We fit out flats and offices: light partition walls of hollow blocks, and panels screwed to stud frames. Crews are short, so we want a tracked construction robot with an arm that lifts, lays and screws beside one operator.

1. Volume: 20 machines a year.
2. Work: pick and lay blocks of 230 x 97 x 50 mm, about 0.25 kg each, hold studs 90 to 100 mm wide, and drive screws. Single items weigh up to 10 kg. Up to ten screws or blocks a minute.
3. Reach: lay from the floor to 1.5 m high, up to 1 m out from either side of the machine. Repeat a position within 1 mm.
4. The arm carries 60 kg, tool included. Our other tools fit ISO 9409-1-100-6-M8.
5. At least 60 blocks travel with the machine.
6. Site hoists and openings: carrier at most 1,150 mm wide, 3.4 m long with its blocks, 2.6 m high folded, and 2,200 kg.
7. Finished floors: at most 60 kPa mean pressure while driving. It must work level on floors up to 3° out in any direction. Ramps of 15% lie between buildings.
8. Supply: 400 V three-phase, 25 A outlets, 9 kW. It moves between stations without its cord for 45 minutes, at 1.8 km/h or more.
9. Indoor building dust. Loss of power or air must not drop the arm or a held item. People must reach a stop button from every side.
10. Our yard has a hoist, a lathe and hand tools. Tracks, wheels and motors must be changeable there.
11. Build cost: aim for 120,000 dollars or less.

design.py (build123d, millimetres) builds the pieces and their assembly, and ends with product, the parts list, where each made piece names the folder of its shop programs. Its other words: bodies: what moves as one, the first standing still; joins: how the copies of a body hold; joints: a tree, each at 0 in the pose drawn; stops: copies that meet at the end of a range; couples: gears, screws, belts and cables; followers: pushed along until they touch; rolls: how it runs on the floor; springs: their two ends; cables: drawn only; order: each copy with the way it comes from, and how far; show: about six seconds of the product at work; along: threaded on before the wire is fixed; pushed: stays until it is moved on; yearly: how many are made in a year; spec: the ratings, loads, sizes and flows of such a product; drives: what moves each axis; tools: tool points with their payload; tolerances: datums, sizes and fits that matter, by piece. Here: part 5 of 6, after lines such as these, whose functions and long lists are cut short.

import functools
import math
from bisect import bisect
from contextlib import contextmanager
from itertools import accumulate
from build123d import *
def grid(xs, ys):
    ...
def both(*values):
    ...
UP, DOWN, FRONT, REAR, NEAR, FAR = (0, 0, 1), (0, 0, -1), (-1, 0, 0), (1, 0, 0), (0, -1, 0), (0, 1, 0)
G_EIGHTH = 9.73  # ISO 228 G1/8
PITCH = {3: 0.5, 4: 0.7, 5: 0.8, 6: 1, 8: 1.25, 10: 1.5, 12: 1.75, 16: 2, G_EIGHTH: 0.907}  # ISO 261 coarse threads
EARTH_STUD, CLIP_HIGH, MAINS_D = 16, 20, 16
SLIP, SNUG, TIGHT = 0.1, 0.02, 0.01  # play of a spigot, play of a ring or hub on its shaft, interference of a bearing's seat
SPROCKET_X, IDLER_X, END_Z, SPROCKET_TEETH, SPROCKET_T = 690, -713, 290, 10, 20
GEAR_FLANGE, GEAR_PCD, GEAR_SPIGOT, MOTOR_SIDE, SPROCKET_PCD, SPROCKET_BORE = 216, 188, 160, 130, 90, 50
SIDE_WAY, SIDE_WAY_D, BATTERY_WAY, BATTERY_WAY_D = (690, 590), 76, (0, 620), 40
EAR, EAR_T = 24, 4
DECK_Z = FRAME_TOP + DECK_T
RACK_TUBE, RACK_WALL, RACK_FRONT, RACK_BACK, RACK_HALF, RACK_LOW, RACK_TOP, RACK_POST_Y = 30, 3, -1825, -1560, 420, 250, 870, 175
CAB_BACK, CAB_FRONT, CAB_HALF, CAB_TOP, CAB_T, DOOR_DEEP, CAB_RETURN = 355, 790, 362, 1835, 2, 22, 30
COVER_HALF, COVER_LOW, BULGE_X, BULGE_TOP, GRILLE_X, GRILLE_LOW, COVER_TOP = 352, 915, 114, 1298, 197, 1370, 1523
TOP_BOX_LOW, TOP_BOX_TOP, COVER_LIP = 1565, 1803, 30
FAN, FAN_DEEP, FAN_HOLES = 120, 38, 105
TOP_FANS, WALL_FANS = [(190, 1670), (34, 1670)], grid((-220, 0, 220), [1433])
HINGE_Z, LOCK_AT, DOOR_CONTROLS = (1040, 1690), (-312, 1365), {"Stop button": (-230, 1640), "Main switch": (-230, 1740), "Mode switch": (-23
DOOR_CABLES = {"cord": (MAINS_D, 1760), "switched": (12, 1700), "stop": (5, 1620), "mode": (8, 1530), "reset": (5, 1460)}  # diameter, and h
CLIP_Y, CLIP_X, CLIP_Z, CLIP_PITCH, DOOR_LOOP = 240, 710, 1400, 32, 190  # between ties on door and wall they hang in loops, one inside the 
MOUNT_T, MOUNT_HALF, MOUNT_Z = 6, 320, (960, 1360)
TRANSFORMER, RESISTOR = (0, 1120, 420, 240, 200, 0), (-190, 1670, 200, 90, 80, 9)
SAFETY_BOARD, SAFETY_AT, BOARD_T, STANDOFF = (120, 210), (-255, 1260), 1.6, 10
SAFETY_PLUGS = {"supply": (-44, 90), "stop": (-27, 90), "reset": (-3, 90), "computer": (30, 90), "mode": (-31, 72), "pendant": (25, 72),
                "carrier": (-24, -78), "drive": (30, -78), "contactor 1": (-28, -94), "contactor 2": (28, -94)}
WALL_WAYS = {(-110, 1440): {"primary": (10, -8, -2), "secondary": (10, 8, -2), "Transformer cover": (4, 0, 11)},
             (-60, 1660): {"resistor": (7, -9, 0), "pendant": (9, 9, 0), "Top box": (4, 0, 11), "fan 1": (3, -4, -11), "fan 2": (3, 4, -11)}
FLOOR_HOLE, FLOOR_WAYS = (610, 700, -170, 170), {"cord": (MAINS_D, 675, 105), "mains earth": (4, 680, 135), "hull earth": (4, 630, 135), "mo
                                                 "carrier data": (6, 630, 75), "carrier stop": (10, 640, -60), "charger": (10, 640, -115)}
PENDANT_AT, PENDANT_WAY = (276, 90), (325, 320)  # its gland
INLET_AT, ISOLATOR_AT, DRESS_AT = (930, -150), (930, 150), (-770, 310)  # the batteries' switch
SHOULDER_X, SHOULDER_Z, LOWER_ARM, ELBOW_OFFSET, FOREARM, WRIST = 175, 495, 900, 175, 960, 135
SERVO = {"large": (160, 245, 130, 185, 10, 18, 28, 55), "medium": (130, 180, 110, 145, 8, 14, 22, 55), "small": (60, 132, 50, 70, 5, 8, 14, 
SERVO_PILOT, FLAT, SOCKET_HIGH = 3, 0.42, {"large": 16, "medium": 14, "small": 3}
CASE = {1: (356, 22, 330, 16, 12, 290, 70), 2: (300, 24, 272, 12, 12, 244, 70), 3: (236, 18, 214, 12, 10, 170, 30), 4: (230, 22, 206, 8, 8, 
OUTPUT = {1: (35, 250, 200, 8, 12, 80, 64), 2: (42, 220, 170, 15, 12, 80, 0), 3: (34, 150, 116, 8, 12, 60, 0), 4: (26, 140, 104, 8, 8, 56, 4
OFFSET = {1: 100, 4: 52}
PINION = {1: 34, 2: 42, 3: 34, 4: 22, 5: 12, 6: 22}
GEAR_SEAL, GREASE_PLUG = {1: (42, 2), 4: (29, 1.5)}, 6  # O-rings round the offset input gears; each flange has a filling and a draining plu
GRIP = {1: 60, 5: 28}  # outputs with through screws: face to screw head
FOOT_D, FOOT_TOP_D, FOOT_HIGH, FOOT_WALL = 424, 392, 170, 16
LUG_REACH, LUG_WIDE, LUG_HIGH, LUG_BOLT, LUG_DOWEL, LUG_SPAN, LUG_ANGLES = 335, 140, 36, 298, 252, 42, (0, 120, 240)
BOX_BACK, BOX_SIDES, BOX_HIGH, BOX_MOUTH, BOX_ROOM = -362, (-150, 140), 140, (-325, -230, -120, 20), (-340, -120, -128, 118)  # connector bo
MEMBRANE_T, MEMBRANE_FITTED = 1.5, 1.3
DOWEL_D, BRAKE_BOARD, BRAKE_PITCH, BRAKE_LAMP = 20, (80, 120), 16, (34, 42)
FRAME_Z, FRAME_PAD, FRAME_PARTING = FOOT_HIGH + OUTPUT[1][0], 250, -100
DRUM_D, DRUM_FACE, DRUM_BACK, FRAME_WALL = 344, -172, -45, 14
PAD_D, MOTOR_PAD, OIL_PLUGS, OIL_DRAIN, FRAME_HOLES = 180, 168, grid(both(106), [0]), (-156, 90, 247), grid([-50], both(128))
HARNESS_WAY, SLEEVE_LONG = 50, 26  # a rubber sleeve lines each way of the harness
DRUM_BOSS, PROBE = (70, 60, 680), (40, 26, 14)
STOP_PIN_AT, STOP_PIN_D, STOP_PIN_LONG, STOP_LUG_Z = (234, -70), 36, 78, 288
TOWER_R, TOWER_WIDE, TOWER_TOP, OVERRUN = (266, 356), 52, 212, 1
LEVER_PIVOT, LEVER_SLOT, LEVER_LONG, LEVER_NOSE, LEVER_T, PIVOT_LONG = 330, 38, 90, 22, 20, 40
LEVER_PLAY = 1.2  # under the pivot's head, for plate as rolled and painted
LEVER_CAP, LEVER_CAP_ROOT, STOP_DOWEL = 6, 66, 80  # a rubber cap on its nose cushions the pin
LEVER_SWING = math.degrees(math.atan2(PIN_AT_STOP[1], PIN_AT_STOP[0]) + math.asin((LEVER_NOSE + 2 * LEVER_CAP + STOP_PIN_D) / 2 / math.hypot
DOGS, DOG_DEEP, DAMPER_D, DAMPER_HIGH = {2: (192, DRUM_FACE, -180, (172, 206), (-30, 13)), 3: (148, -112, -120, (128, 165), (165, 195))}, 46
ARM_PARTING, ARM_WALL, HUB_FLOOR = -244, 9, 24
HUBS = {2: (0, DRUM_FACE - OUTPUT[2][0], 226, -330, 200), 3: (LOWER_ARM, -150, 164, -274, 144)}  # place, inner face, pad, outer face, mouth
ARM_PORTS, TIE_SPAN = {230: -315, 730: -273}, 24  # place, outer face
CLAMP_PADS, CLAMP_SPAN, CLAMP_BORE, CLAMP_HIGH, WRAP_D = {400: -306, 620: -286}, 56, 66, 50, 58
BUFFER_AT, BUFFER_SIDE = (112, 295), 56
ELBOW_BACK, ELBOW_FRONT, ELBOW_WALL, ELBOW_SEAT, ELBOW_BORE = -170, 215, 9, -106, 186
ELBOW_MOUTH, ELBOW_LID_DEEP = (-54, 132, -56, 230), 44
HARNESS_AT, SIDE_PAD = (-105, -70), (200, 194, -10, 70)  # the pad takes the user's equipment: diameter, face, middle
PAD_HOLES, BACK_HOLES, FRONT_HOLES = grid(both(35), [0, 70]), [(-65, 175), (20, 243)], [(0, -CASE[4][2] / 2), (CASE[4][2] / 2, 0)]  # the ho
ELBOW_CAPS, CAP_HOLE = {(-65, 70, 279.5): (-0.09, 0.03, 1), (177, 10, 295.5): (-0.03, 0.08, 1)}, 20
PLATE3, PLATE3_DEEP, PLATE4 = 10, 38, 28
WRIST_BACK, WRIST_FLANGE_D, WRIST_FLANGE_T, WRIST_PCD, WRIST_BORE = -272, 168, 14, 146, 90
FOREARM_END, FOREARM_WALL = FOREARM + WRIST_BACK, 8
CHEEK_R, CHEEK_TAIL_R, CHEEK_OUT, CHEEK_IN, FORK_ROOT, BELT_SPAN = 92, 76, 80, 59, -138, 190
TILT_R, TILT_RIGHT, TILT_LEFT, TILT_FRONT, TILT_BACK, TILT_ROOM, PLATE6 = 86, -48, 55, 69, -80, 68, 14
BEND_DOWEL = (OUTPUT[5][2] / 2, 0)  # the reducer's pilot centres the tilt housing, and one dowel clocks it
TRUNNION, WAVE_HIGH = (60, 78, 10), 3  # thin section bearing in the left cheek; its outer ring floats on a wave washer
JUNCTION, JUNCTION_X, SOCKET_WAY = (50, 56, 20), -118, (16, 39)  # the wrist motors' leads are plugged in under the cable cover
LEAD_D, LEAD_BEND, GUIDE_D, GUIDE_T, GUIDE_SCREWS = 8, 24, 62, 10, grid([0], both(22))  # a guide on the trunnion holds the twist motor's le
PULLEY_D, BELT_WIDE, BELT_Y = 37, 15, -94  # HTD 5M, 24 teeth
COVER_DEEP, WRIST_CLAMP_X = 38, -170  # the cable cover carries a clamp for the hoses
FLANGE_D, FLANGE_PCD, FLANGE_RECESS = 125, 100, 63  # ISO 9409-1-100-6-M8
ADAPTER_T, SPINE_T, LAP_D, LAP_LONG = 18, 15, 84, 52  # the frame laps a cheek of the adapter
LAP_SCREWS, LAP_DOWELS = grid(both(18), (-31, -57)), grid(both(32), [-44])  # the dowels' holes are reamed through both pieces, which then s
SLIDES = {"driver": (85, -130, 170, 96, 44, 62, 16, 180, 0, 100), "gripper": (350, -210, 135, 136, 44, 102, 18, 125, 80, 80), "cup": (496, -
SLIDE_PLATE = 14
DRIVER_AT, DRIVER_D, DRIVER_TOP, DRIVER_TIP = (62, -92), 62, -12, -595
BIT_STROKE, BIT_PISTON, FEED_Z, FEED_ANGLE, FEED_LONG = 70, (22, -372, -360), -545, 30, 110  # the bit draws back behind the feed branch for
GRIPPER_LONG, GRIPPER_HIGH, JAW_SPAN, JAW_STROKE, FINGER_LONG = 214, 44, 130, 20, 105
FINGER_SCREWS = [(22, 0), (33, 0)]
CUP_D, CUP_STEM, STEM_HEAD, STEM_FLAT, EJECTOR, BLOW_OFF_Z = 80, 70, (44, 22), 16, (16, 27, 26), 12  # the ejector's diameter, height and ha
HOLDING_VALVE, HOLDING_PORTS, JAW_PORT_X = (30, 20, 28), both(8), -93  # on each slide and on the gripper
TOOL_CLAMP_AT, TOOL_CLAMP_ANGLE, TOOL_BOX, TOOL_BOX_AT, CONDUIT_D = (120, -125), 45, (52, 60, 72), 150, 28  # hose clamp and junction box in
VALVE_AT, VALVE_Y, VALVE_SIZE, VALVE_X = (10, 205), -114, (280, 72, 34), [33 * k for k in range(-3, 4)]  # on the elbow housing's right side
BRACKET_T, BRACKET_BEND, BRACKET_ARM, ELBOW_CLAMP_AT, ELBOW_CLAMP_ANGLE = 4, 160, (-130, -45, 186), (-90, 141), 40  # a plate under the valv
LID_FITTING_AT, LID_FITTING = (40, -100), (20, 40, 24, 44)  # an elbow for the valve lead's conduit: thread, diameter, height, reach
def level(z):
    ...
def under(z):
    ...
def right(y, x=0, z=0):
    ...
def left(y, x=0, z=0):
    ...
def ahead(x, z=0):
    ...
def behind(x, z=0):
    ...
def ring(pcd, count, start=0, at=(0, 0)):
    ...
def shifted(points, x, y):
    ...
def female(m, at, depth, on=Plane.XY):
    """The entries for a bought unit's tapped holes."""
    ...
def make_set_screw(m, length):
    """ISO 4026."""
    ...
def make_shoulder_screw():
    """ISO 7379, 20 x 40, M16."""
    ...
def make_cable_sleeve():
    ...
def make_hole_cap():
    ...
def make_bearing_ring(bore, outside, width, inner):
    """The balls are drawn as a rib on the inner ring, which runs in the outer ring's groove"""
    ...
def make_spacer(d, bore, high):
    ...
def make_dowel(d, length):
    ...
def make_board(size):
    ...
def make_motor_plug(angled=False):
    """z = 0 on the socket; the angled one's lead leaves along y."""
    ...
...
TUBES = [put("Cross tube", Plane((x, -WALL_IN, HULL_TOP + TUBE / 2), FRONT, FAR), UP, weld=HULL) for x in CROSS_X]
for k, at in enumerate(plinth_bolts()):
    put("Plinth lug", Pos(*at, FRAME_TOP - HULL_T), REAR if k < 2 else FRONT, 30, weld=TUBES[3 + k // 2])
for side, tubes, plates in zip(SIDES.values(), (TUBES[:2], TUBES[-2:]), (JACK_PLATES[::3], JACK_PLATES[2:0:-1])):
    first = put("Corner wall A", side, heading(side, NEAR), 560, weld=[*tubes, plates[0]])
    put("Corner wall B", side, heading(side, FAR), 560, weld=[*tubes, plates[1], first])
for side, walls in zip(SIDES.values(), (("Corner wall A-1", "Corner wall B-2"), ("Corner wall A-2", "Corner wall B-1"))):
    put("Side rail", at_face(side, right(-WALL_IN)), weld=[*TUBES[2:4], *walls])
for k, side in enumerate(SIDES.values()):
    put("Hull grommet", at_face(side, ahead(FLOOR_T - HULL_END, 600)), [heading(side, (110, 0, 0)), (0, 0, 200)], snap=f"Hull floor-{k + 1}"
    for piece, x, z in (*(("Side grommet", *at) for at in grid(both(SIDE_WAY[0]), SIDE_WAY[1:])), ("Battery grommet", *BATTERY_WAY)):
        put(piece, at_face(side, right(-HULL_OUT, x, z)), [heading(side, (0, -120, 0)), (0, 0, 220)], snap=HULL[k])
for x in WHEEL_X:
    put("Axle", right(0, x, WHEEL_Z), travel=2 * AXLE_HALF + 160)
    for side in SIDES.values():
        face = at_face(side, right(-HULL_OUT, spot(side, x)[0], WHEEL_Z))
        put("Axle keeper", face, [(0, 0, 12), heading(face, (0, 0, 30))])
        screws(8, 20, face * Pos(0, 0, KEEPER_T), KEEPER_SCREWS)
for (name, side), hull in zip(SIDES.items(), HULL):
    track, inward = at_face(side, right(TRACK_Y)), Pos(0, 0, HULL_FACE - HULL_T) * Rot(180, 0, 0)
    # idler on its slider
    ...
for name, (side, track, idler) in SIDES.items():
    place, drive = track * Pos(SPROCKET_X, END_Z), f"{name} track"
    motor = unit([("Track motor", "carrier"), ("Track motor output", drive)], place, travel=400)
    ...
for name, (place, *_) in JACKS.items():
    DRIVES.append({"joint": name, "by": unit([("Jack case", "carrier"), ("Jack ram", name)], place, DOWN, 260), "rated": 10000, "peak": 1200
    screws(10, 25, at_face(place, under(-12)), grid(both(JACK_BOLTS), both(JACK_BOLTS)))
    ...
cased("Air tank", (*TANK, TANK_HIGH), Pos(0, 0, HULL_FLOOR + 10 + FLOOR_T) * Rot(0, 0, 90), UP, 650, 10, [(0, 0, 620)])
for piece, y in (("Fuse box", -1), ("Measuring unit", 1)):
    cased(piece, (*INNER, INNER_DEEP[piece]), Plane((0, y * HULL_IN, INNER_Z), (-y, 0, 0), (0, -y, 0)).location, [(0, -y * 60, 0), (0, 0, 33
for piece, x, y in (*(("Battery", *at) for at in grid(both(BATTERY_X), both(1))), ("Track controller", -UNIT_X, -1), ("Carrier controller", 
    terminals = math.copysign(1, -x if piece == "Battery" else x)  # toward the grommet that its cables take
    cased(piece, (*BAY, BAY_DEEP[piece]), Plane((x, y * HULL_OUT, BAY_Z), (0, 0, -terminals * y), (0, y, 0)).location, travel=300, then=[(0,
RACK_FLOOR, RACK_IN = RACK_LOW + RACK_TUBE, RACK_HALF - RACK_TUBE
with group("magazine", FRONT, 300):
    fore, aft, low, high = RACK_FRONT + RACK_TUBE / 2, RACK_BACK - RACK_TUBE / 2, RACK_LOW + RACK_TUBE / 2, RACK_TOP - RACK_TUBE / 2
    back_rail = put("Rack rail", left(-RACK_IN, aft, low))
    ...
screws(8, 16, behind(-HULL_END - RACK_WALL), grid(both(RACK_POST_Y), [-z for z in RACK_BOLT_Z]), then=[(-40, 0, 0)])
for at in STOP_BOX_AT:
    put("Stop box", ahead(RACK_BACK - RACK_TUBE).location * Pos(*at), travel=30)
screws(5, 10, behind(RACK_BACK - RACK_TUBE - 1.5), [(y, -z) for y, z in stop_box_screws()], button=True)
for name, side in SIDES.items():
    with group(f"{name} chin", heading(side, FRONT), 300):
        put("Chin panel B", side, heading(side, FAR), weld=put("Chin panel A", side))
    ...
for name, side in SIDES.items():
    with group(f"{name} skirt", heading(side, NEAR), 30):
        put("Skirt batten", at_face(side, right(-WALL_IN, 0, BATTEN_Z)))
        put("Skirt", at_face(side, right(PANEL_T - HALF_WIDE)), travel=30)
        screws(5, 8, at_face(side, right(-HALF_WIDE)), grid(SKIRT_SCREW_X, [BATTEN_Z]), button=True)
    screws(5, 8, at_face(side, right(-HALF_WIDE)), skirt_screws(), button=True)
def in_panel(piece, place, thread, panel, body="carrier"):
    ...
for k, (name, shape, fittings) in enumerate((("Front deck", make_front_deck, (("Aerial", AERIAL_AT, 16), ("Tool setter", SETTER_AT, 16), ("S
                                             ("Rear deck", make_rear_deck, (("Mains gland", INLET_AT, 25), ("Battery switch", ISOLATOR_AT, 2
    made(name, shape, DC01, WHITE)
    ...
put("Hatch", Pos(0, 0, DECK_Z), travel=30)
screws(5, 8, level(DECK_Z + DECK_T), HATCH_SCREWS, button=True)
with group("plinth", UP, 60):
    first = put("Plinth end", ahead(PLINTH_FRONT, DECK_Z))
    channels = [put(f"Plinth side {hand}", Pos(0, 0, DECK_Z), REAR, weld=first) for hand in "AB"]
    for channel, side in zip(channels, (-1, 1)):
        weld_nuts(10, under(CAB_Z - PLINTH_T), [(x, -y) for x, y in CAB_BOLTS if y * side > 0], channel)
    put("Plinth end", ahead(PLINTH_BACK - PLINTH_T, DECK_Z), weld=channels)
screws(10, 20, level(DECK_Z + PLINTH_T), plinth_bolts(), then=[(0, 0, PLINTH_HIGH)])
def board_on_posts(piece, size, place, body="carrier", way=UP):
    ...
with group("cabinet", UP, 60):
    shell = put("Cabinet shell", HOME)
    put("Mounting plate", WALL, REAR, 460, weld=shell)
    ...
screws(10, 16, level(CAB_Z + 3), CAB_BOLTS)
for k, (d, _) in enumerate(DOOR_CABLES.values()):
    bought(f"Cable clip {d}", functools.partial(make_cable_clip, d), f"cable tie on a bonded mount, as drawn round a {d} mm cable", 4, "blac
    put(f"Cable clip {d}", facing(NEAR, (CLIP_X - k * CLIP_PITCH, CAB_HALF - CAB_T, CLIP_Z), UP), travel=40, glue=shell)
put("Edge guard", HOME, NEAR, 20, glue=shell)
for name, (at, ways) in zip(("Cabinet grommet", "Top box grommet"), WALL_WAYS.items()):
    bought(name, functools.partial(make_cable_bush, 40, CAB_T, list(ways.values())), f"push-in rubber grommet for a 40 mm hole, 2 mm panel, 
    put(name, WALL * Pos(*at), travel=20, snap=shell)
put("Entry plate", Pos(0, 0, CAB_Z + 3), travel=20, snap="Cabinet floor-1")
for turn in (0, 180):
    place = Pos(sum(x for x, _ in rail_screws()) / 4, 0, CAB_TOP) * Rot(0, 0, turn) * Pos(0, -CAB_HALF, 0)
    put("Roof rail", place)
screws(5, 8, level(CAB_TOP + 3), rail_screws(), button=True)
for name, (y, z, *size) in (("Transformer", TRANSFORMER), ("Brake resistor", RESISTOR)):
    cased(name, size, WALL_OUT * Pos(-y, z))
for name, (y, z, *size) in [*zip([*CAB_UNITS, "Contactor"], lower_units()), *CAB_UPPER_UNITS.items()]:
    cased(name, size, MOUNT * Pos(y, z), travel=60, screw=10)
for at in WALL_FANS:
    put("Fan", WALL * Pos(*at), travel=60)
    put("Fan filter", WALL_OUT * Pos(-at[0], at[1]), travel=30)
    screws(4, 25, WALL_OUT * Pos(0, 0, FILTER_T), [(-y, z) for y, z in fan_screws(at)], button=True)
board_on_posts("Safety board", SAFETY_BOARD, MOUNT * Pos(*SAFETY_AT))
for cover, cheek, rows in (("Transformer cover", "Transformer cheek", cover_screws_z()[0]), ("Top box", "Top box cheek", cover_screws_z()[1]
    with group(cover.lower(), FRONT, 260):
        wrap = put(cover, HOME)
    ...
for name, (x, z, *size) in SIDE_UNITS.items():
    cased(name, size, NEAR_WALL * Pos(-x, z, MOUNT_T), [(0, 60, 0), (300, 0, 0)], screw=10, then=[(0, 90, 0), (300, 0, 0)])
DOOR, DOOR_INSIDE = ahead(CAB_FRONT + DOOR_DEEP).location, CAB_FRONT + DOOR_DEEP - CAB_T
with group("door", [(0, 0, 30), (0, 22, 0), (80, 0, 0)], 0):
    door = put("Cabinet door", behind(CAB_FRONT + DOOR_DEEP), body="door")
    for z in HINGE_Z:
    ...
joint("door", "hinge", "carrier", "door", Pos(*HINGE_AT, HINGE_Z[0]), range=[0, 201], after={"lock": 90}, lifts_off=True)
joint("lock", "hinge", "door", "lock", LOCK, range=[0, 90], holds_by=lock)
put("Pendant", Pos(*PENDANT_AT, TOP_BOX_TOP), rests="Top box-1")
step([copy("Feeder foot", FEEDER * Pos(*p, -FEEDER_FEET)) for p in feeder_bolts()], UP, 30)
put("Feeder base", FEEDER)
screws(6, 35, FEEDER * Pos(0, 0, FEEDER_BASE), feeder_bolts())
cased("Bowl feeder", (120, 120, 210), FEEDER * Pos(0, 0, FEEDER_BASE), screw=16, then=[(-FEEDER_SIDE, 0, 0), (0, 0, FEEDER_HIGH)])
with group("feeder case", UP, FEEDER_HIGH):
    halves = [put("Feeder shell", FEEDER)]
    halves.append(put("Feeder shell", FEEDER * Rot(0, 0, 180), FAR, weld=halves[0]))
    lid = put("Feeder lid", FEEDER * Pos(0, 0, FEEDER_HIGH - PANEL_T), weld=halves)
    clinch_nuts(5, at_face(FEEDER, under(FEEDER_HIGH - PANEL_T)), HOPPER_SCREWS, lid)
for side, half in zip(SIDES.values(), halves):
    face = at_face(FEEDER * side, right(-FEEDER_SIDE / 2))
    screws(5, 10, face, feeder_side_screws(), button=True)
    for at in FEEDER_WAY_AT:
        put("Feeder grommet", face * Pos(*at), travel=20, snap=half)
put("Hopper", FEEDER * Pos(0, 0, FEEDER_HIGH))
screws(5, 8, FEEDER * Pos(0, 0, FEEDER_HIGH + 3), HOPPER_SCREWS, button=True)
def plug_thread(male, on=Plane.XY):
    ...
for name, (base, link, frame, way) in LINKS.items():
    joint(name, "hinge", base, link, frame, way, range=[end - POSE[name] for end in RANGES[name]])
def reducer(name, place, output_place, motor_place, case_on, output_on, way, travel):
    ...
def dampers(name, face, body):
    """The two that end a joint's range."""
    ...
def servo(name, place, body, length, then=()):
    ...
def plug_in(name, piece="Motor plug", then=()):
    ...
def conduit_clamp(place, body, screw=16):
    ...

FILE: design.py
for name, shape in {"Elbow housing": make_elbow_housing, "Elbow cover": make_elbow_cover, "Forearm": make_forearm, "Wrist housing": make_wrist_housing, "Tilt housing": make_tilt_housing,
                    "Belt cover": lambda: make_wrist_cover("belt"), "Cable cover": lambda: make_wrist_cover("cable")}.items():
    made(name, shape, A356, WHITE)
for name, shape in {"Foot cover": make_foot_cover, "Shoulder hub cover": lambda: make_hub_cover(2), "Elbow hub cover": lambda: make_hub_cover(3), "Tilt cap": make_tilt_cap}.items():
    made(name, shape, AL5052, WHITE)
for name, shape in {"Elbow motor plate": make_elbow_motor_plate, "Roll motor plate": make_roll_motor_plate, "Twist motor plate": make_twist_motor_plate}.items():
    made(name, shape, AL6061, WHITE)
made("Bend motor plate", make_bend_motor_plate, AL6061, ALU)
made("Trunnion", make_trunnion, C45, "blackened steel")
made("Tool flange", make_tool_flange, C45, ZINC)
made("Stop pin", make_stop_pin, S355, ZINC)
made("Lever cap", make_lever_cap, "rubber NBR", "black rubber")
made("Lead guide", make_lead_guide, "acetal (POM)", "black plastic")
made("Stop lever", make_stop_lever, "wear steel 450 HB", BLACK)
made("Membrane", make_membrane, "silicone", "#d8d8d4 rubber")
made("Brake board", lambda: make_board(BRAKE_BOARD), "FR4", "green plastic")
bought("Conduit clamp", make_conduit_clamp, "conduit clamp for 66 mm bundles, hinged, with foot and rubber insert", 110, "black plastic")
bought("Buffer", make_buffer, "rubber buffer 56 x 56 x 10 on a steel plate", 70, "black rubber")
bought("Foot dowel", lambda: make_dowel(DOWEL_D, 50), f"ISO2338 {DOWEL_D}x50")
bought("Stop dowel", lambda: make_dowel(DOWEL_D + 2 * TIGHT, STOP_DOWEL), f"hardened dowel pin ISO 8734 {DOWEL_D} m6 x {STOP_DOWEL}", 195, "steel", "hardened steel")
bought("Motor plug", make_motor_plug, "keyed hybrid plug M12 x 1, 630 V 6 A, with brake and resolver contacts", 25, "black plastic", threads=plug_thread(True))
bought("Angled plug", lambda: make_motor_plug(True), "keyed hybrid plug M12 x 1, flat angled, 630 V 6 A, with brake and resolver contacts", 20, "black plastic", threads=plug_thread(True))
bought("Conduit elbow", make_conduit_elbow, "conduit fitting 90 degrees, M20 x 1.5, for 32 mm corrugated conduit, with cord grip", 45, "black plastic", "PA6",
       threads=[{"male": True, "d": LID_FITTING[0], "pitch": 1.5, "from": (0, 0, 0), "to": (0, 0, -12)}])
bought("Tool dowel", lambda: make_dowel(8, 20), "ISO2338 8x20")
for ring_name in ("inner", "outer"):
    bought(f"Wrist bearing {ring_name}", functools.partial(make_bearing_ring, *TRUNNION, ring_name == "inner"), "sealed ball bearing 61812, 60 x 78 x 10", 50, "steel", "steel")
bought("Motor pulley", lambda: make_pulley(SERVO["small"][6]), "timing pulley HTD 5M, 24 teeth, bore 14 with flat", 45, ALU, "aluminium", threads=female(4, [(0, 0)], 12, ahead(PULLEY_D / 2, BELT_WIDE / 2)))
bought("Input pulley", lambda: make_pulley(PINION[5]), "timing pulley HTD 5M, 24 teeth, bore 12 with flat", 45, ALU, "aluminium", threads=female(4, [(0, 0)], 13, ahead(PULLEY_D / 2, BELT_WIDE / 2)))
bought("Set screw", lambda: make_set_screw(4, 10), "ISO4026 M4x10")
bought("Grease plug", lambda: make_set_screw(GREASE_PLUG, 6), "ISO4026 M6x6")
bought("Wave washer", lambda: make_spacer(TRUNNION[1] - 1, TRUNNION[1] - 6, WAVE_HIGH), "wave spring washer for bearing 61812, 77 x 72, 4.5 free, 150 N, drawn at its working height", 3, "blackened steel", "spring steel")
bought("Wrist junction", make_junction, "junction block for two servo leads, four keyed plugs of 12 poles", 60, "black plastic")
bought("Cable sleeve", make_cable_sleeve, "rubber cable bush 50 x 42 x 26 with rounded mouths", 18, "black rubber", "rubber")
bought("Hole cap", make_hole_cap, "push-in rubber cap for a 20 mm hole", 8, "grey rubber", "rubber")
bought("Damper", make_damper, "stop damper 44 x 34, polyurethane on a steel core, for M16", 220, "black plastic", "steel")
bought("Lever pivot", make_shoulder_screw, "shoulder screw ISO 7379 20 x 40, M16", 205, "blackened steel", "steel", threads=[{"male": True, "d": 16, "pitch": 2, "from": (0, 0, -PIVOT_LONG), "to": (0, 0, -PIVOT_LONG - 22)}])
bought("Timing belt", make_timing_belt, "timing belt HTD 5M, 15 wide, 500 long", 26, "black rubber", "rubber", flexible=True)

# Axis 1
WAIST_MOTOR, SHOULDER_MOTOR = at_face(WAIST * Pos(-OFFSET[1], 0, 0) * Rot(0, 0, -90), under(FRAME_PAD)), at_face(WAIST, right(DRUM_BACK, SHOULDER_X, SHOULDER_Z))
for p in foot_dowels():
    put("Foot dowel", FOOT * Pos(*p, -30), press="Arm plate-1")
with group("waist", UP, 100):
    put("Foot", FOOT)
    reducer("waist", FOOT * Pos(0, 0, FOOT_HIGH), WAIST * Pos(0, 0, FOOT_HIGH), WAIST_MOTOR, "carrier", "turning frame", UP, 100)
    screws(12, 40, FOOT * Pos(0, 0, FOOT_HIGH + CASE[1][1]), case_holes(1))
    put("Turning frame", WAIST, body="turning frame")
    screws(12, 80, at_face(WAIST, under(FRAME_Z - GRIP[1])), output_holes(1), "turning frame", then=[(0, 0, -150)])
    put("Cable sleeve", WAIST * Pos(0, 0, FRAME_PAD + 8 - SLEEVE_LONG), DOWN, 280, "turning frame", press="Turning frame-1")
    pin = at_face(WAIST * Pos(*STOP_PIN_AT), under(STOP_LUG_Z))
    put("Stop pin", pin, travel=300, body="turning frame")
    screws(8, 30, at_face(WAIST, stop_screw_face()), [(0, 0)], "turning frame")
screws(16, 65, FOOT * Pos(0, 0, LUG_HIGH - 2), foot_bolts())
LEVER = at_face(FOOT, tower_plane(TOWER_TOP)) * Pos(LEVER_PIVOT, 0) * Rot(0, 0, 180)
dowel = put("Stop dowel", LEVER * Pos(LEVER_SLOT, 0, LEVER_T - STOP_DOWEL), travel=STOP_DOWEL, press="Foot-1")
put("Lever cap", LEVER, travel=40, body="stop lever", glue=put("Stop lever", LEVER, travel=40, body="stop lever"))
put("Lever pivot", LEVER * Pos(0, 0, LEVER_T + LEVER_PLAY), travel=70)
joint("stop lever", "hinge", "carrier", "stop lever", LEVER, range=both(round(LEVER_SWING, 2)))
STOPS += [{"joint": "stop lever", "at": end, "between": ["Stop lever-1", dowel]} for end in JOINTS[-1]["range"]]
FOOT_COVER = FOOT * Pos(0, 0, BOX_HIGH + MEMBRANE_FITTED)
BRAKE_POSTS = at_face(FOOT * Pos(*box_middle()), under(BOX_HIGH))
with group("foot cover", UP, 60):
    put("Foot cover", FOOT_COVER)
    put("Membrane", FOOT_COVER, DOWN, 20)
    board_on_posts("Brake board", BRAKE_BOARD, BRAKE_POSTS, way=DOWN)
screws(5, 12, FOOT_COVER * Pos(0, 0, 3), box_screws(), button=True)
servo("waist", WAIST_MOTOR, "turning frame", 30)

# Axis 2
DRUM = at_face(WAIST, right(DRUM_FACE, SHOULDER_X, SHOULDER_Z))
reducer("shoulder", DRUM, at_face(SHOULDER, right(DRUM_FACE)), SHOULDER_MOTOR, "turning frame", "lower arm", UP, 180)
screws(12, 45, DRUM * Pos(0, 0, CASE[2][1]), case_holes(2), "turning frame")
screws(8, 12, at_face(WAIST, left(DRUM_BACK - 6, SHOULDER_X, SHOULDER_Z)), OIL_PLUGS, "turning frame", button=True)
screws(8, 12, at_face(WAIST, right(*OIL_DRAIN)), [(0, 0)], "turning frame", button=True)
servo("shoulder", SHOULDER_MOTOR, "turning frame", 35)
bought("Temperature probe", make_probe, "surface temperature probe Pt1000 in a block 40 x 26 x 14, with lead", 40, ALU, "aluminium")  # it watches the shoulder's reducer
ON_DRUM = WAIST * Pos(SHOULDER_X, FRAME_PARTING, DRUM_BOSS[2]) * Rot(math.degrees(math.atan2(1, DRUM_BOSS[1] / 2)), 0, 0) * Pos(0, -DRUM_BOSS[1] / 4)
put("Temperature probe", ON_DRUM, travel=30, body="turning frame", glue="Turning frame-1")
dampers("shoulder", DRUM, "turning frame")
put("Lower arm", SHOULDER, heading(SHOULDER, NEAR), 40, "lower arm")
for z, y in ARM_PORTS.items():
    put("Cable sleeve", at_face(SHOULDER, right(y + SLEEVE_LONG / 2 + 4, 0, z)), travel=40, body="lower arm", press="Lower arm-1")


def hub(axis, cover):
    z, inner, _, outer, _ = HUBS[axis]
    screws(12, 45, at_face(SHOULDER, right(inner - HUB_FLOOR, 0, z)), output_holes(axis), "lower arm")
    put(cover, at_face(SHOULDER, right(outer, 0, z)), travel=30, body="lower arm")
    screws(5, 12, at_face(SHOULDER, right(outer - 3, 0, z)), hub_screws(axis), "lower arm", button=True)


hub(2, "Shoulder hub cover")

# Axis 3. For a change, its motor is drawn back off its gear and swung out through the housing's rear mouth.
ELBOW_DRIVE = at_face(ELBOW, right(ELBOW_SEAT - PLATE3))
ELBOW_MOTOR = ELBOW_DRIVE * Pos(0, 0, -PLATE3 - PLATE3_DEEP)
with group("elbow", heading(ELBOW, FAR), 60):
    put("Elbow housing", ELBOW, body="elbow housing")
    screws(8, 12, at_face(ELBOW, left(*SIDE_PAD[1:])), PAD_HOLES, "elbow housing", button=True)
    with group("elbow drive", heading(ELBOW, NEAR), 290):
        put("Elbow motor plate", ELBOW_DRIVE, body="elbow housing")
        servo("elbow", ELBOW_MOTOR, "elbow housing", 30)
    reducer("elbow", ELBOW_DRIVE, at_face(SHOULDER, right(ELBOW_SEAT - PLATE3, 0, LOWER_ARM)), ELBOW_MOTOR, "elbow housing", "lower arm", UP, 90)
    screws(10, 45, ELBOW_DRIVE * Pos(0, 0, CASE[3][1]), case_holes(3), "elbow housing")
    dampers("elbow", at_face(ELBOW, right(DOGS[3][1])), "elbow housing")
    put("Cable sleeve", at_face(ELBOW, under(SLEEVE_LONG - 137)) * Pos(*HARNESS_AT), travel=40, body="elbow housing", press="Elbow housing-1")
    for at, way in ELBOW_CAPS.items():
        put("Hole cap", at_face(ELBOW, Plane(at, z_dir=way)), travel=20, body="elbow housing", press="Elbow housing-1")
hub(3, "Elbow hub cover")
for z, y in CLAMP_PADS.items():
    conduit_clamp(at_face(SHOULDER, right(y, 0, z)), "lower arm")
BUFFER = at_face(SHOULDER * Pos(0, ARM_PARTING, 0), ahead(*BUFFER_AT))
put("Buffer", BUFFER, travel=30, body="lower arm")
screws(8, 20, BUFFER * Pos(0, 0, 6), [(0, 0)], "lower arm", button=True)

# Axis 4
NOSE = at_face(ELBOW, ahead(ELBOW_FRONT, ELBOW_OFFSET))
ROLL_MOTOR, ROLL_DRIVE = NOSE * Pos(OFFSET[4], 0, -6) * Rot(0, 0, 180), NOSE * Pos(0, 0, PLATE4 + OUTPUT[4][0]) * Rot(0, 180, 0)
put("Roll motor plate", NOSE, travel=30, body="elbow housing")
screws(8, 30, NOSE * Pos(0, 0, PLATE4 - 11), ring(CASE[4][2], 8), "elbow housing")
with group("forearm", heading(NOSE), 40):
    put("Forearm", at_face(ROLL, ahead(0)), body="forearm")
    reducer("forearm", ROLL_DRIVE, ROLL_DRIVE, ROLL_MOTOR, "forearm", "elbow housing", UP, 70)
    screws(8, 30, ROLL_DRIVE * Pos(0, 0, CASE[4][1] - 9), case_holes(4), "forearm")
THROUGH_MOUTH = [heading(ELBOW, (ELBOW_BACK - ELBOW_FRONT - 20, 0, 0))]
screws(8, 45, at_face(NOSE, under(-6)), roll_screws(), "elbow housing", then=[heading(ELBOW, (0, 20, -20)), *THROUGH_MOUTH])
servo("forearm", ROLL_MOTOR, "elbow housing", 16, THROUGH_MOUTH)
plug_in("forearm", then=THROUGH_MOUTH)
LID = at_face(ELBOW, behind(ELBOW_BACK))
LID_ELBOW = LID * Pos(*LID_FITTING_AT, ELBOW_LID_DEEP)
with group("elbow cover", heading(LID), 30):
    put("Elbow cover", LID, body="elbow housing")
    in_panel("Conduit elbow", LID_ELBOW, LID_FITTING[0], 5, "elbow housing")
screws(6, 20, LID * Pos(0, 0, 10), lid_screws(), "elbow housing")

# Axes 5 and 6
CHEEK, BEND_DRIVE, TWIST_DRIVE = at_face(FORK, right(-CHEEK_OUT)), at_face(FORK, left(-CHEEK_OUT - CASE[5][1])), at_face(BEND, ahead(TILT_FRONT + PLATE6))
BEND_MOTOR, TWIST_MOTOR, FLANGE_T = CHEEK * Pos(-BELT_SPAN, 0), TWIST_DRIVE * Pos(0, 0, -PLATE6 - 4) * Rot(0, 0, 180), WRIST - TILT_FRONT - PLATE6 - OUTPUT[6][0]
put("Wrist housing", FORK, heading(FORK, REAR), 30, "forearm")
screws(8, 30, at_face(ROLL, behind(FOREARM_END - WRIST_FLANGE_T)), ring(WRIST_PCD, 8, 22.5), "forearm", aside=120)
with group("tilt housing", heading(FORK, REAR), 220):
    put("Tilt housing", BEND, body="tilt housing")
    put("Tool dowel", at_face(BEND, right(TILT_RIGHT + 11)) * Pos(*BEND_DOWEL), travel=30, body="tilt housing", press="Tilt housing-1")
    with group("twist drive", heading(TWIST_DRIVE), 160):
        put("Twist motor plate", TWIST_DRIVE, body="tilt housing")
        servo("twist", TWIST_MOTOR, "tilt housing", 20)
    reducer("twist", TWIST_DRIVE, at_face(TWIST, ahead(-FLANGE_T - OUTPUT[6][0])), TWIST_MOTOR, "tilt housing", "tool", UP, 40)
    screws(5, 35, TWIST_DRIVE * Pos(0, 0, CASE[6][1]), case_holes(6), "tilt housing")
    put("Tilt cap", at_face(BEND, behind(TILT_BACK)), travel=20, body="tilt housing")
    screws(4, 10, at_face(BEND, behind(TILT_BACK - 3)), tilt_cap_screws(), "tilt housing", button=True)
reducer("bend", BEND_DRIVE, at_face(BEND, left(-CHEEK_OUT - CASE[5][1])), BEND_DRIVE, "forearm", "tilt housing", DOWN, 60)
screws(6, 20, CHEEK * Pos(0, 0, CASE[5][1]), case_holes(5), "forearm")
screws(8, 40, at_face(BEND, right(TILT_RIGHT - GRIP[5])), output_holes(5), "tilt housing")
plug_in("twist", then=[heading(BEND, (0, 60, 0))])  # through the open cheek; the trunnion then slips over plug and lead
put("Wave washer", at_face(FORK, left(CHEEK_OUT - 4 - TRUNNION[2] - WAVE_HIGH)), travel=30, body="forearm")
with group("trunnion", heading(BEND, FAR), 45):
    trunnion = put("Trunnion", at_face(BEND, left(TILT_LEFT)), body="tilt housing")
    rings = unit([("Wrist bearing inner", "tilt housing"), ("Wrist bearing outer", "forearm")], at_face(BEND, left(CHEEK_OUT - 4 - TRUNNION[2])), heading(BEND, NEAR), 40)
join(rings[0], trunnion, "press")
screws(5, 40, at_face(BEND, left(CHEEK_OUT)), ring(44, 4, 45), "tilt housing")
put("Lead guide", at_face(BEND, left(CHEEK_OUT)), travel=20, body="tilt housing")
screws(4, 16, at_face(BEND, left(CHEEK_OUT + GUIDE_T)), GUIDE_SCREWS, "tilt housing", button=True)
with group("bend drive", heading(CHEEK), 150):
    put("Bend motor plate", BEND_MOTOR, body="forearm")
    servo("bend", BEND_MOTOR, "forearm", 16)
    plug_in("bend", "Angled plug")
screws(5, 16, CHEEK * Pos(0, 0, 6), motor_plate_screws(), "forearm")
BELT = at_face(FORK, right(BELT_Y))
pulleys = []
for piece, place, shaft, body_name in (("Motor pulley", BELT * Pos(-BELT_SPAN, 0), SERVO["small"][6], "bend rotor"), ("Input pulley", BELT, PINION[5], "bend input")):
    pulleys.append(put(piece, place, travel=30, body=body_name))
    put("Set screw", at_face(place, ahead(FLAT * shaft + 10, BELT_WIDE / 2)), [heading(place, (20, 0, 0)), heading(place, (0, 0, 30))], body=body_name)
belt = copy("Timing belt", BELT, "forearm")
STEPS[-1].append({"put": [belt], "in_place": "wound"})  # laid over the pulleys, then tensioned by sliding the motor's plate
joint("bend input", "hinge", "forearm", "bend input", BELT)
COUPLES.append({"follows": "bend rotor", "drive": "bend input", "between": pulleys, "belt": belt})
CABLE_CHEEK = at_face(FORK, left(CHEEK_OUT))
put("Wrist junction", CABLE_CHEEK, travel=30, body="forearm")
screws(4, 20, CABLE_CHEEK * Pos(0, 0, JUNCTION[2] - 6), junction_screws(), "forearm")
for cover, face in (("Belt cover", CHEEK), ("Cable cover", CABLE_CHEEK)):
    put(cover, face, travel=50, body="forearm")
    screws(4, 16, face * Pos(0, 0, 8), cover_screws(), "forearm")
WRIST_CLAMP = CABLE_CHEEK * Pos(WRIST_CLAMP_X, 0, COVER_DEEP) * Rot(0, 0, -90)
conduit_clamp(WRIST_CLAMP, "forearm")  # without its insert, so that the bundle slides in it
FLANGE = at_face(TWIST, ahead(-FLANGE_T))
put("Tool flange", FLANGE, travel=30, body="tool")
screws(6, 12, FLANGE * Pos(0, 0, 4), output_holes(6), "tool")
put("Tool dowel", TOOL * Pos(*ring(FLANGE_PCD, 1, 60)[0], -10), heading(TOOL, DOWN), 30, "tool", press="Tool flange-1")

# Tool
for name, shape in {"Tool adapter": make_tool_adapter, "Tool frame": make_tool_frame, "Driver bracket": make_driver_bracket, "Finger": make_finger, "Cup stem": make_cup_stem}.items():
    made(name, shape, AL6061, ALU)
made("Finger pad", make_finger_pad, "rubber NBR", "black rubber")
made("Hose bracket", make_hose_bracket, "mild steel S235", ZINC)
DRIVER = "screwdriver spindle with brushless gear motor 48 V 400 W and its controller, 10 N m, 1000 rpm idle, feed nose, and air cylinder 6 bar for a bit stroke of 70"
GRIPPER = "parallel gripper, air cylinder 6 bar, 400 N, closed by springs of 200 N a jaw, stroke 2 x 20, with two position switches"  # without air its pads hold 240 N
bought("Driver motor", make_driver_motor, DRIVER, 1900, BLUE)
bought("Driver nose", make_driver_nose, DRIVER, 700, "#4a4a4c paint", "steel", threads=female(6, [(u, -v) for u, v in driver_screws()], 12, under(slide_end("driver"))))
bought("Driver piston", make_driver_piston, DRIVER, 30, "steel", "steel")
bought("Driver bit", make_driver_bit, DRIVER, 100, "steel", "steel")
bought("Gripper body", make_gripper_body, GRIPPER, 1300, ALU, "aluminium", threads=female(G_EIGHTH, [(JAW_PORT_X, 0)], 8))
bought("Gripper jaw", make_gripper_jaw, GRIPPER, 150, "steel", "steel", threads=female(6, shifted(FINGER_SCREWS, JAW_SPAN / 2, 0), 14, under(-6 - GRIPPER_HIGH)))
bought("Suction cup", make_suction_cup, "suction cup 80, 300 N at -0.6 bar, hollow M10 stud with sealing ring", 120, "#3a3d42 plastic", threads=[{"male": True, "d": 10, "pitch": 1.5, "from": (0, 0, 0), "to": (0, 0, 10)}])
AIR_STUD = [{"male": True, "d": G_EIGHTH, "pitch": PITCH[G_EIGHTH], "from": (0, 0, 0), "to": (0, 0, -6)}]
bought("Ejector", make_ejector, "vacuum ejector 6 bar, nozzle 0.7, 32 l/min, -0.85 bar, with check valve, blow-off port, vacuum switch 24 V and silencer, G1/8 with sealing ring, 8 mm push-in", 70, "black plastic", threads=AIR_STUD)
bought("Holding valve", make_holding_valve, "twin pilot-operated check valve, 10 bar, on a hollow G1/8 screw, 8 mm push-in", 60, "#8c8e92 paint", "aluminium", threads=AIR_STUD)
bought("Valve block", make_valve_block, "valve block 24 V with bus node, five double-solenoid 5/2 valves and two spring-return 3/2 valves, 8 mm push-in fittings", 1400, "#8c8e92 paint")
bought("Tool junction", make_tool_junction, "junction box IP65 with a socket for 28 mm conduit, keyed plugs for five switch leads, and 48 V 10 A", 220, "black plastic", "PA6")
with group("tool frame", heading(TOOL, DOWN), 40):
    put("Tool adapter", TOOL, body="tool")
    for p in LAP_DOWELS:
        put("Tool dowel", at_face(TOOL, right(SPINE_T / 2 + 10)) * Pos(*p), travel=30, body="tool", press="Tool adapter-1")
    put("Tool frame", TOOL, heading(TOOL, NEAR), 30, "tool")
    screws(10, 35, at_face(TOOL, right(-SPINE_T / 2)), LAP_SCREWS, "tool")
screws(8, 30, at_face(TOOL, under(-ADAPTER_T)), ring(FLANGE_PCD, 6, 30), "tool")
HOLDING = {}
for kind, (x, top, *_, out, stroke) in SLIDES.items():
    sold_as, name, slide = f"guided air cylinder, bore 25, stroke {stroke}, with position switches", kind.capitalize(), f"{kind} slide"
    bought(f"{name} cylinder", functools.partial(make_slide_body, kind), sold_as, 1300, "#a9a9a6 paint", "aluminium",
           threads=female(6, [(u, -v) for u, v in slide_screws(kind)], 12, left(-SPINE_T / 2)) + female(G_EIGHTH, [(x, slide_y(kind))], 8, level(top)))
    bought(f"{name} rods", functools.partial(make_slide_rods, kind), sold_as, 800, "chrome", "steel", threads=female(6, [(u, -v) for u, v in slide_plate_holes(kind)], SLIDE_PLATE - 2, under(slide_end(kind))))
    DRIVES.append({"joint": slide, "by": unit([(f"{name} cylinder", "tool"), (f"{name} rods", slide)], TOOL, heading(TOOL, NEAR), 60), "rated": 225, "peak": 290, "speed": 200})
    screws(6, 25, at_face(TOOL, left(SPINE_T / 2)), [(u, -v) for u, v in slide_screws(kind)], "tool")
    HOLDING[kind] = ("tool", TOOL * Pos(x, slide_y(kind), top))
    put("Holding valve", HOLDING[kind][1], travel=10, body="tool")
    joint(slide, "slide", "tool", slide, TOOL * Pos(x, slide_y(kind), slide_end(kind)), DOWN, range=[-out, stroke - out])
with group("driver", heading(TOOL, NEAR), 90):
    put("Driver bracket", TOOL, body="driver slide")
    nose, motor, piston, bit = unit([("Driver nose", "driver slide"), ("Driver motor", "driver slide"), ("Driver piston", "bit stroke"), ("Driver bit", "driver bit")], TOOL, travel=130)
    screws(6, 20, at_face(TOOL, under(slide_end("driver") - 10)), [(u, -v) for u, v in driver_screws()], "driver slide")
screws(6, 20, at_face(TOOL, under(slide_end("driver") - 10)), [(u, -v) for u, v in slide_plate_holes("driver")], "driver slide")
joint("bit stroke", "slide", "driver slide", "bit stroke", TOOL * Pos(*DRIVER_AT, BIT_PISTON[1]), DOWN, range=[-BIT_STROKE, 0])
joint("driver bit", "hinge", "bit stroke", "driver bit", TOOL * Pos(*DRIVER_AT, BIT_PISTON[1]), DOWN)
DRIVES += [{"joint": "bit stroke", "by": [nose, piston], "rated": 160, "peak": 195, "speed": 200}, {"joint": "driver bit", "by": [piston, bit], "rated": 10, "peak": 12, "speed": 6000}]  # the motor's spline turns the bit
HAND = TOOL * Pos(SLIDES["gripper"][0], slide_y("gripper"), slide_end("gripper"))
JAWS = {"outer jaw": HAND, "inner jaw": HAND * Rot(0, 0, 180)}
gripper, *jaws = unit([("Gripper body", "gripper slide"), *(("Gripper jaw", name, place) for name, place in JAWS.items())], HAND, heading(HAND, DOWN), 30)
screws(6, 55, at_face(HAND, under(-GRIPPER_HIGH)), grid(both(SLIDES["gripper"][5] / 4), [0]), "gripper slide")
HOLDING["jaws"] = ("gripper slide", HAND * Pos(JAW_PORT_X, 0) * Rot(0, 0, 90))
put("Holding valve", HOLDING["jaws"][1], travel=10, body="gripper slide")
for (name, place), jaw in zip(JAWS.items(), jaws):
    root = place * Pos(JAW_SPAN / 2, 0, -6 - GRIPPER_HIGH)
    finger = put("Finger", root, heading(root, DOWN), 30, name)
    screws(6, 20, at_face(root, under(-10)), FINGER_SCREWS, name)
    put("Finger pad", at_face(root, Plane((0, 0, -FINGER_LONG), NEAR, FRONT)), travel=20, body=name, glue=finger)
    joint(name, "slide", "gripper slide", name, root, FRONT, range=[0, JAW_STROKE])
    DRIVES.append({"joint": name, "by": [gripper, jaw], "rated": 200, "peak": 250, "speed": 100})
STEM = TOOL * Pos(SLIDES["cup"][0], slide_y("cup"), slide_end("cup"))
put("Cup stem", STEM, heading(STEM, DOWN), 30, "cup slide")
screws(6, 30, at_face(STEM, under(-STEM_HEAD[1])), grid(both(SLIDES["cup"][5] / 4), [0]), "cup slide")
STEM_PORT = at_face(STEM, stem_port())
put("Ejector", STEM_PORT, travel=20, body="cup slide")
put("Suction cup", STEM * Pos(0, 0, -CUP_STEM), heading(STEM, DOWN), 30, "cup slide")
TOOL_CLAMP, TOOL_JUNCTION = (at_face(TOOL, tool_clamp_face(along)) for along in (0, TOOL_BOX_AT))
conduit_clamp(TOOL_CLAMP, "tool")
put("Tool junction", TOOL_JUNCTION, travel=30, body="tool")
screws(6, 16, TOOL_JUNCTION * Pos(0, 0, EAR_T), tool_box_screws(), "tool")
BRACKET = at_face(ELBOW, right(VALVE_Y, *VALVE_AT))
VALVES, ELBOW_CLAMP = BRACKET * Pos(0, 0, BRACKET_T), at_face(BRACKET, elbow_clamp_face())
put("Hose bracket", BRACKET, travel=30, body="elbow housing")
put("Valve block", VALVES, travel=30, body="elbow housing")
screws(6, 25, VALVES * Pos(0, 0, 12), valve_screws(), "elbow housing")
conduit_clamp(ELBOW_CLAMP, "elbow housing", 12)
put("Blocks", Pos(RACK_FRONT - 2, 7 - RACK_IN, RACK_FLOOR + 1.5), FRONT, 260, rests="Rack floor-1")


# ---- Cables and hoses
def along(body, frame, *points):
    return [(body, Vector(spot(frame, *p))) for p in points]


def fixed(*points):
    return along("carrier", HOME, *points)


def port(name, x=0, out=45, y=0):
    """From a unit's terminal outward; with y, from a socket in its lid beside the terminal strip."""
    return along(*PORTS[name], (x, y, -10 * bool(y)), (x, y, out))


def into(*args, **more):
    return port(*args, **more)[::-1]


def beside(route, radius, angle):
    """One strand of a bundle, so far off the route's middle."""
    ways = [(b[1] - a[1]).normalized() for a, b in zip([route[0], *route[:-1]], [*route[1:], route[-1]])]
    across, strand = Plane((0, 0, 0), z_dir=ways[0]).x_dir.rotate(Axis((0, 0, 0), ways[0]), angle), []
    for (body, p), before, way in zip(route, [ways[0], *ways], ways):
        across -= (before + way) * (across.dot(way) / (1 + before.dot(way)))
        strand.append((body, p + across * radius))
    return strand


def lay(d, finish, through):
    CABLES.append({"d": d, "finish": finish, "through": [[body, [round(c, 1) for c in p], [round(c, 3) for c in way]] for body, p, way in through]})


def cable(d, finish, route, bend=4):
    """Rounds the route's corners at bend diameters, or as widely as they allow."""
    ways = [(b[1] - a[1]).normalized() for a, b in zip(route, route[1:])]
    room = [(b[1] - a[1]).length / (1 if k in (0, len(ways) - 1) else 2) - 0.5 for k, (a, b) in enumerate(zip(route, route[1:]))]
    through = [(*route[0], ways[0])]
    for k, (body, p) in enumerate(route[1:-1]):
        back = min(max(bend * d * math.tan(math.radians(ways[k].get_angle(ways[k + 1])) / 2), d), *room[k:k + 2])
        through += [(body, p - ways[k] * back, ways[k]), (body, p + ways[k + 1] * back, ways[k + 1])]
    lay(d, finish, [a for a, b in zip(through, [*through[1:], (*route[-1], None)]) if (a[1] - b[1]).length > 3] + [(*route[-1], ways[-1])])


# Rails
#   400 V three-phase 25 A: cord 5 x 4 mm2 through its gland, main switch, residual-current breaker, filter and fuses; then a branch breaker each, with 1.5 mm2, for the charger (6 A), the 24 V supply (3 A),
#       and two contactors in series to transformer and drive unit (9 A)
#   earth: the cord's core on a stud of its own; wires from a second stud to door, both covers and hull; the arm through its motor cables
#   24 V 20 A from the power supply, 4 mm2 to the fuse module: computer and valves 4 A (tripping at 6), drive unit 1 A (2), five fans 0.3 A (1 each), safety board with pendant and contactor coils 1.2 A (6),
#       six arm brakes 3 A (6) through both contactors' fourth poles
#   48 V 160 Ah from four batteries in parallel, 25 mm2 and 120 A each, through the isolator: track controller 140 A (70 mm2, fuse 250 A), charger 30 A as set, of 60 A (16 mm2), compressor 11 A, carrier controller 17 A (2.5 mm2), and from that the screwdriver 10 A (1.5 mm2)
#   24 V 12 A from the carrier controller: safety board, so that the carrier drives without its cord; dump valve, the tool's switches, screw feeder, tool setter, aerial, horn, the fuse box's contactor
#   air, 6 bar, 50 l/min from compressor and tank through the dump valve: valve block, screw feeder. A screw takes 4 l for slide, stroke and blow feed, and a block 2.5 l: ten screws or blocks a minute take 40 l at most
# Drivers and inputs
#   shoulder servo 2.5 mm2, waist and elbow servos 1.5 mm2: the drive unit's 55 A stages; forearm, bend, twist servos 0.5 mm2: its 15 A stages; motor cable to the connector box, then one hybrid cable each
#   arm brakes: the drive unit's brake outputs, in the same cables; released by hand from the brake board, which is fed only with the key at brake release
#   resolvers, and the probe on the shoulder's reducer through that motor's cable: the measuring board in the connector box, and its data cable to the computer
#   track motors (70 A, 180 A for seconds), their brakes and encoders: one channel of the track controller each, 16 mm2; jacks and their limit switches: its four bridges, 1.5 mm2
#   three slides, the jaws and the bit's stroke: a 5/2 valve and two hoses each. When the air goes, the holding valves lock slides and jaws, the jaws' springs keep the grip, and the ejector's check valve the vacuum
#   ejector: one 3/2 valve for the nozzle, shut while the vacuum switch finds -0.6 bar, and one for the blow-off, which lets the block go
#   valves: the computer's bus, through the connector box and the arm's harness; screwdriver, position switches and vacuum switch: the carrier controller, through the dress pack to the tool's junction box
#   stop buttons on pendant and door, and through the carrier controller those on the decks (4), the magazine (2) and the remote control: two latched channels of opposite polarity on the safety board.
#       A stop cuts the tracks' contactor and the air at once, and has the drive unit brake the arm along its path, in 0.33 s at most. From 0.5 s later, two delayed channels cut its torque, both contactors and the brakes' supply,
#       until the reset button is pressed. If the mains fails, the buffered supply carries the same stop
#   key at automatic: the arm runs while the carrier controller finds the jacks down, the deck level and the area guard clear; at manual: while the pendant's enabling switch is held.
#       The drive unit keeps to 250 mm/s unless both of the key's automatic contacts give 24 V. The horn sounds before tracks or jacks move
#   pendant's data, and the state of stop and key: through the safety board to the computer; battery switch: the isolator's coil
#   fans: the fuse module; brake resistor: the drive unit's chopper; its thermal switch and the transformer's: the drive unit, in their cables
# The cores of one circuit, plus and minus too, are drawn as one cable, but for the batteries' and the track controller's
ORANGE, DARK, PALE, HOSE, EARTH = "#c8531e rubber", "black rubber", "grey rubber", "#1f62c4 plastic", "#9ab820 plastic"
INLET, DOOR_IN, MOUNT_X = Pos(*INLET_AT, DECK_Z), CAB_FRONT + DOOR_DEEP, CAB_BACK + CAB_T + MOUNT_T


def over_door(name, lead, y=0):
    """From a control on the door, across it, down through its tie, round a hanging loop, and up through the tie on the wall."""
    (y0, z0), z, k = DOOR_CONTROLS[name], DOOR_CABLES[lead][1], list(DOOR_CABLES).index(lead)
    back, low = DOOR_IN - (50 if name == "Main switch" else 45), CLIP_Z - DOOR_LOOP - k * CLIP_PITCH
    on_door, on_wall = (DOOR_INSIDE - CLIP_HIGH, CLIP_Y - k * CLIP_PITCH), (CLIP_X - k * CLIP_PITCH, CAB_HALF - CAB_T - CLIP_HIGH)
    return (along("door", HOME, (back, y0, z0 + y), (back - 50, y0, z0 + y), (back - 50, y0 + 100, z), (on_door[0], y0 + 220, z), (*on_door, z), (*on_door, low))
            + fixed((*on_wall, low), (*on_wall, CLIP_Z + 150 - 20 * k)))


def board_port(name, out=70):
    (y, z), = shifted([SAFETY_PLUGS[name]], *SAFETY_AT)
    return fixed((MOUNT_X + STANDOFF + BOARD_T + 8, y, z), (MOUNT_X + out, y, z))


def through_wall(name, inside, outside):
    """Out of the cabinet's back."""
    y, z = next((y + ways[name][1], z + ways[name][2]) for (y, z), ways in WALL_WAYS.items() if name in ways)
    return fixed((inside, y, z), (outside, y, z))


def through_floor(name, low=830, high=950):
    """Up into the cabinet."""
    _, x, y = FLOOR_WAYS[name]
    return fixed((x, y, low), (x, y, high))


# In the cabinet
cable(MAINS_D, ORANGE, fixed((820, -660, 9), (880, -840, 9), (1100, -760, 9), (1130, -540, 9), (900, -550, 9), (850, -545, 230))
      + along("carrier", INLET, (115, -410, -290), (85, -420, -40), (60, -260, 100), (0, 0, 130), (0, 0, 40)), 12)
cable(MAINS_D, ORANGE, along("carrier", INLET, (0, 0, 40), (0, 0, -110)) + fixed((680, -40, 630)) + through_floor("cord", 790) + fixed((655, 190, 1100), (655, 190, 1550)) + over_door("Main switch", "cord", 6)[::-1])
cable(12, DARK, over_door("Main switch", "switched", -6) + fixed((630, 225, 1530), (630, 225, 1080), (700, -130, 1053)) + into("Mains filter-1", 20, 120))
cable(4, EARTH, port("mains earth", out=30) + through_floor("mains earth", 790, 930)[::-1] + fixed((693, -30, 645)) + along("carrier", INLET, (-10, 0, -90), (-10, 0, -10)))
cable(4, EARTH, port("cabinet earth", out=20) + fixed((670, 290, 915), (769, 250, 915)) + into("door earth", out=25))
cable(4, EARTH, port("cabinet earth", out=30) + through_floor("hull earth", 660, 930)[::-1] + into("hull earth", out=50))
for cover, high in (("Transformer cover", 1450), ("Top box", 1670)):
    cable(4, EARTH, port("cabinet earth", out=40) + fixed((640, 160, 1020), (680, 120, high)) + through_wall(cover, 680, 255) + into(cover, out=30))
BREAKERS, OUTLETS = "Branch breakers-1", "Fuse module-1"
cable(12, DARK, port("Mains filter-1", -8, 200) + fixed((655, -180, 1380)) + into(BREAKERS, -30, 80, y=70))
cable(10, DARK, port(BREAKERS, -25, 55) + fixed((650, -230, 1380), (650, -272, 1038)) + into("Contactor-1", -12, 70)[1:])
cable(10, DARK, port("Contactor-1", 16, 130) + fixed((600, -170, 1238)) + into("Contactor-2", -18, 70))
for name, source, x in (("primary", port("Contactor-2", 18, 70), 280), ("secondary", port("Drive unit-1", -150, 60) + fixed((650, -60, 1400)), 240)):
    way = through_wall(name, 530, x)
    cable(10, DARK, source + way + fixed((x, way[1][1].Y, TRANSFORMER[1] + TRANSFORMER[3] / 2)))
cable(7, DARK, port("Drive unit-1", -110, 80) + through_wall("resistor", 660, 320) + fixed((315, RESISTOR[0] + RESISTOR[2] / 2, RESISTOR[1] - 10)))
cable(8, DARK, port(BREAKERS, 40, 49) + into("Power supply-1", -55, 100))
cable(9, PALE, port("Power supply-1", -20, 120) + into(OUTLETS, 0, 94, y=20))
cable(6, PALE, port(OUTLETS, -52, 120) + into("Main computer-1", -130, 50))
cable(6, PALE, port(OUTLETS, -40, 150) + into("Drive unit-1", -70, 70))
cable(6, PALE, port("Main computer-1", 0, 40) + into("Drive unit-1", 20, 70))
for ends in (port(OUTLETS, -28, 30) + fixed((635, -245, 1400)) + into("Contactor-1", -20, 160, y=45), port("Contactor-1", 20, 45, y=45) + into("Contactor-2", -20, 45, y=45),
             port("Contactor-2", 20, 150, y=45) + into("Drive unit-1", -165, 30, y=130)):
    cable(4, PALE, ends)  # the brakes' supply
for k, (y, z) in enumerate(WALL_FANS):
    cable(3, DARK, port(OUTLETS, 10 * k - 15, 75 + 6 * k) + fixed((590, min(y - 30, -130), z + 100), (560, y - 30, z + 100), (470, y - 54, z + 70), (430, y - 54, z + 40), (CAB_BACK + CAB_T + FAN_DEEP, y - 54, z + 40)))
for k, (y, z) in enumerate(TOP_FANS):
    cable(3, DARK, port(OUTLETS, 10 * k + 38, 75 + 6 * k) + through_wall(f"fan {k + 1}", 505 + 8 * k, 262 + 10 * k) + fixed((262 + 10 * k, y - 54, z + 40), (GRILLE_X + CAB_T + FAN_DEEP, y - 54, z + 40)))

# At the safety board
cable(6, PALE, port(OUTLETS, 22, 30) + fixed((520, -250, 1590), (470, -295, 1500)) + board_port("supply")[::-1])
for k, (name, lead) in enumerate((("Stop button", "stop"), ("Mode switch", "mode"), ("Reset button", "reset"))):
    x = 590 - 16 * k
    cable(DOOR_CABLES[lead][0], PALE, over_door(name, lead) + fixed((x, 250, CLIP_Z + 110 - 20 * k), (x, 120, 1385), (x, -150, 1385)) + board_port(lead, x - MOUNT_X)[::-1])
cable(5, PALE, board_port("contactor 1", 150) + into("Contactor-1", -22, 40))
cable(5, PALE, board_port("contactor 2", 140) + into("Contactor-2", 0, 30))
cable(6, PALE, board_port("drive", 255) + into("Drive unit-1", -165, 25, y=170))
cable(7, PALE, board_port("computer", 120) + fixed((650, -20, 1530)) + into("Main computer-1", -100, 40))
cable(9, DARK, along("carrier", Pos(*PENDANT_AT, TOP_BOX_TOP), (-35, 165, 18), (-35, 225, 18), (-10, 275, 70)) + fixed((*PENDANT_WAY, TOP_BOX_TOP + 85), (*PENDANT_WAY, 1745), (290, 90, 1745))
      + through_wall("pendant", 545, 290)[::-1] + fixed((545, -200, 1450)) + board_port("pendant", 170)[::-1])


def through_side(x, y, angle, outside=370, inside=120):
    """Inward through the grommet at this end and side of the hull, at an angle round its middle."""
    u, v = ring(44 * (angle is not None), 1, angle or 0, (x * SIDE_WAY[0], SIDE_WAY[1]))[0]
    return fixed((u, y * outside, v), (u, y * inside, v))


def from_bay(name, high, out=55):
    """From a terminal, so far above the middle of a unit on the hull's side."""
    return port(name, high * heading(PORTS[name][1], REAR)[2], out)


def inboard(name, high, angle, out=55, inside=120):
    route = from_bay(name, high, out)
    x, y, _ = route[-1][1]
    return route + through_side(math.copysign(1, x), math.copysign(1, y), angle, abs(y), inside)


# From the cabinet down into the hull
MEASURING, FUSES, TRACKS, CARRIER = "Measuring unit-1", "Fuse box-1", "Track controller-1", "Carrier controller-1"
cable(24, DARK, port("Drive unit-1", -20, 80) + through_floor("motors", 540, 930)[::-1] + fixed((250, 50, 527)) + into(MEASURING, -60, 100))
cable(8, PALE, port("Main computer-1", 60, 90) + fixed((700, 150, 1040)) + through_floor("resolvers", 580)[::-1] + fixed((150, 100, 560)) + into(MEASURING, -32, 60))
cable(6, PALE, inboard(CARRIER, 70, 108) + fixed((-600, 90, 470), (-300, 85, 440), (450, 85, 440)) + through_floor("carrier data", 700) + fixed((720, 170, 1030)) + into("Main computer-1", 90, 105))
cable(10, PALE, inboard(CARRIER, 55, 72, inside=105) + fixed((-600, 75, 470), (-300, 72, 440), (450, 70, 440)) + through_floor("carrier stop", 760) + fixed((660, -270, 1100)) + board_port("carrier", 290)[::-1])
cable(10, DARK, inboard("Charger-1", 50, 90) + through_floor("charger", 720) + fixed((680, -215, 1100)) + into(BREAKERS, -55, 55))

# 48 V, by way of the fuse box
for k, (x, y) in enumerate(grid(both(7), both(1))):
    for pole, finish in ((1, ORANGE), (-1, DARK)):
        lead, z = from_bay(f"Battery-{k + 1}", 20 + 25 * pole, 50), BATTERY_WAY[1] + 7 * pole
        cable(11, finish, lead + fixed((x, lead[-1][1].Y, z), (x, 12 * pole + (-75 if y < 0 else 50), z)) + into(FUSES, x * (2 + y), 12 * pole + (68 if y < 0 else 120), y=50 - 12 * pole + 6 * y))
for pole, finish in ((1, ORANGE), (-1, DARK)):
    cable(17, finish, inboard(TRACKS, 20 + 10 * pole, 180 - 90 * pole, 65, 110) + fixed((-560, -100, 480 + 10 * pole), (-300, -55, 475 + 10 * pole)) + into(FUSES, -68, 90, y=20 - 20 * pole))
cable(8, ORANGE, inboard(CARRIER, -70, 252) + fixed((-600, 40, 450), (-300, -20, 450)) + into(FUSES, -48, 115))
cable(5, PALE, inboard(CARRIER, -55, 288, inside=105) + fixed((-600, 25, 440), (-300, -8, 440)) + into(FUSES, -36, 128))
cable(16, ORANGE, inboard("Charger-1", -40, 270, inside=90) + fixed((540, -80, 520)) + into(FUSES, 68, 60))
cable(7, ORANGE, inboard("Compressor-1", 50, 90) + fixed((560, -30, 560)) + into(FUSES, 48, 85))
cable(5, PALE, fixed((*ISOLATOR_AT, DECK_Z - 30), (*ISOLATOR_AT, 600), (780, -40, 580), (300, -45, 590)) + into(FUSES, 60, 60, y=60))

# Tracks, jacks and what stands on the front deck
MOTOR_TOP = END_Z + MOTOR_SIDE / 2
cable(5, PALE, inboard(CARRIER, 40, 36) + inboard(TRACKS, 75, 40)[::-1])
cable(20, DARK, inboard(TRACKS, 55, 150, 65, 10) + fixed((-SPROCKET_X, -10, MOTOR_TOP)))
cable(20, DARK, inboard(TRACKS, -12, 210, 65, 100) + fixed((-660, -90, 400), (-450, -95, 405), (SPROCKET_X - 200, -105, 410), (SPROCKET_X, -10, 490), (SPROCKET_X, -10, MOTOR_TOP)))
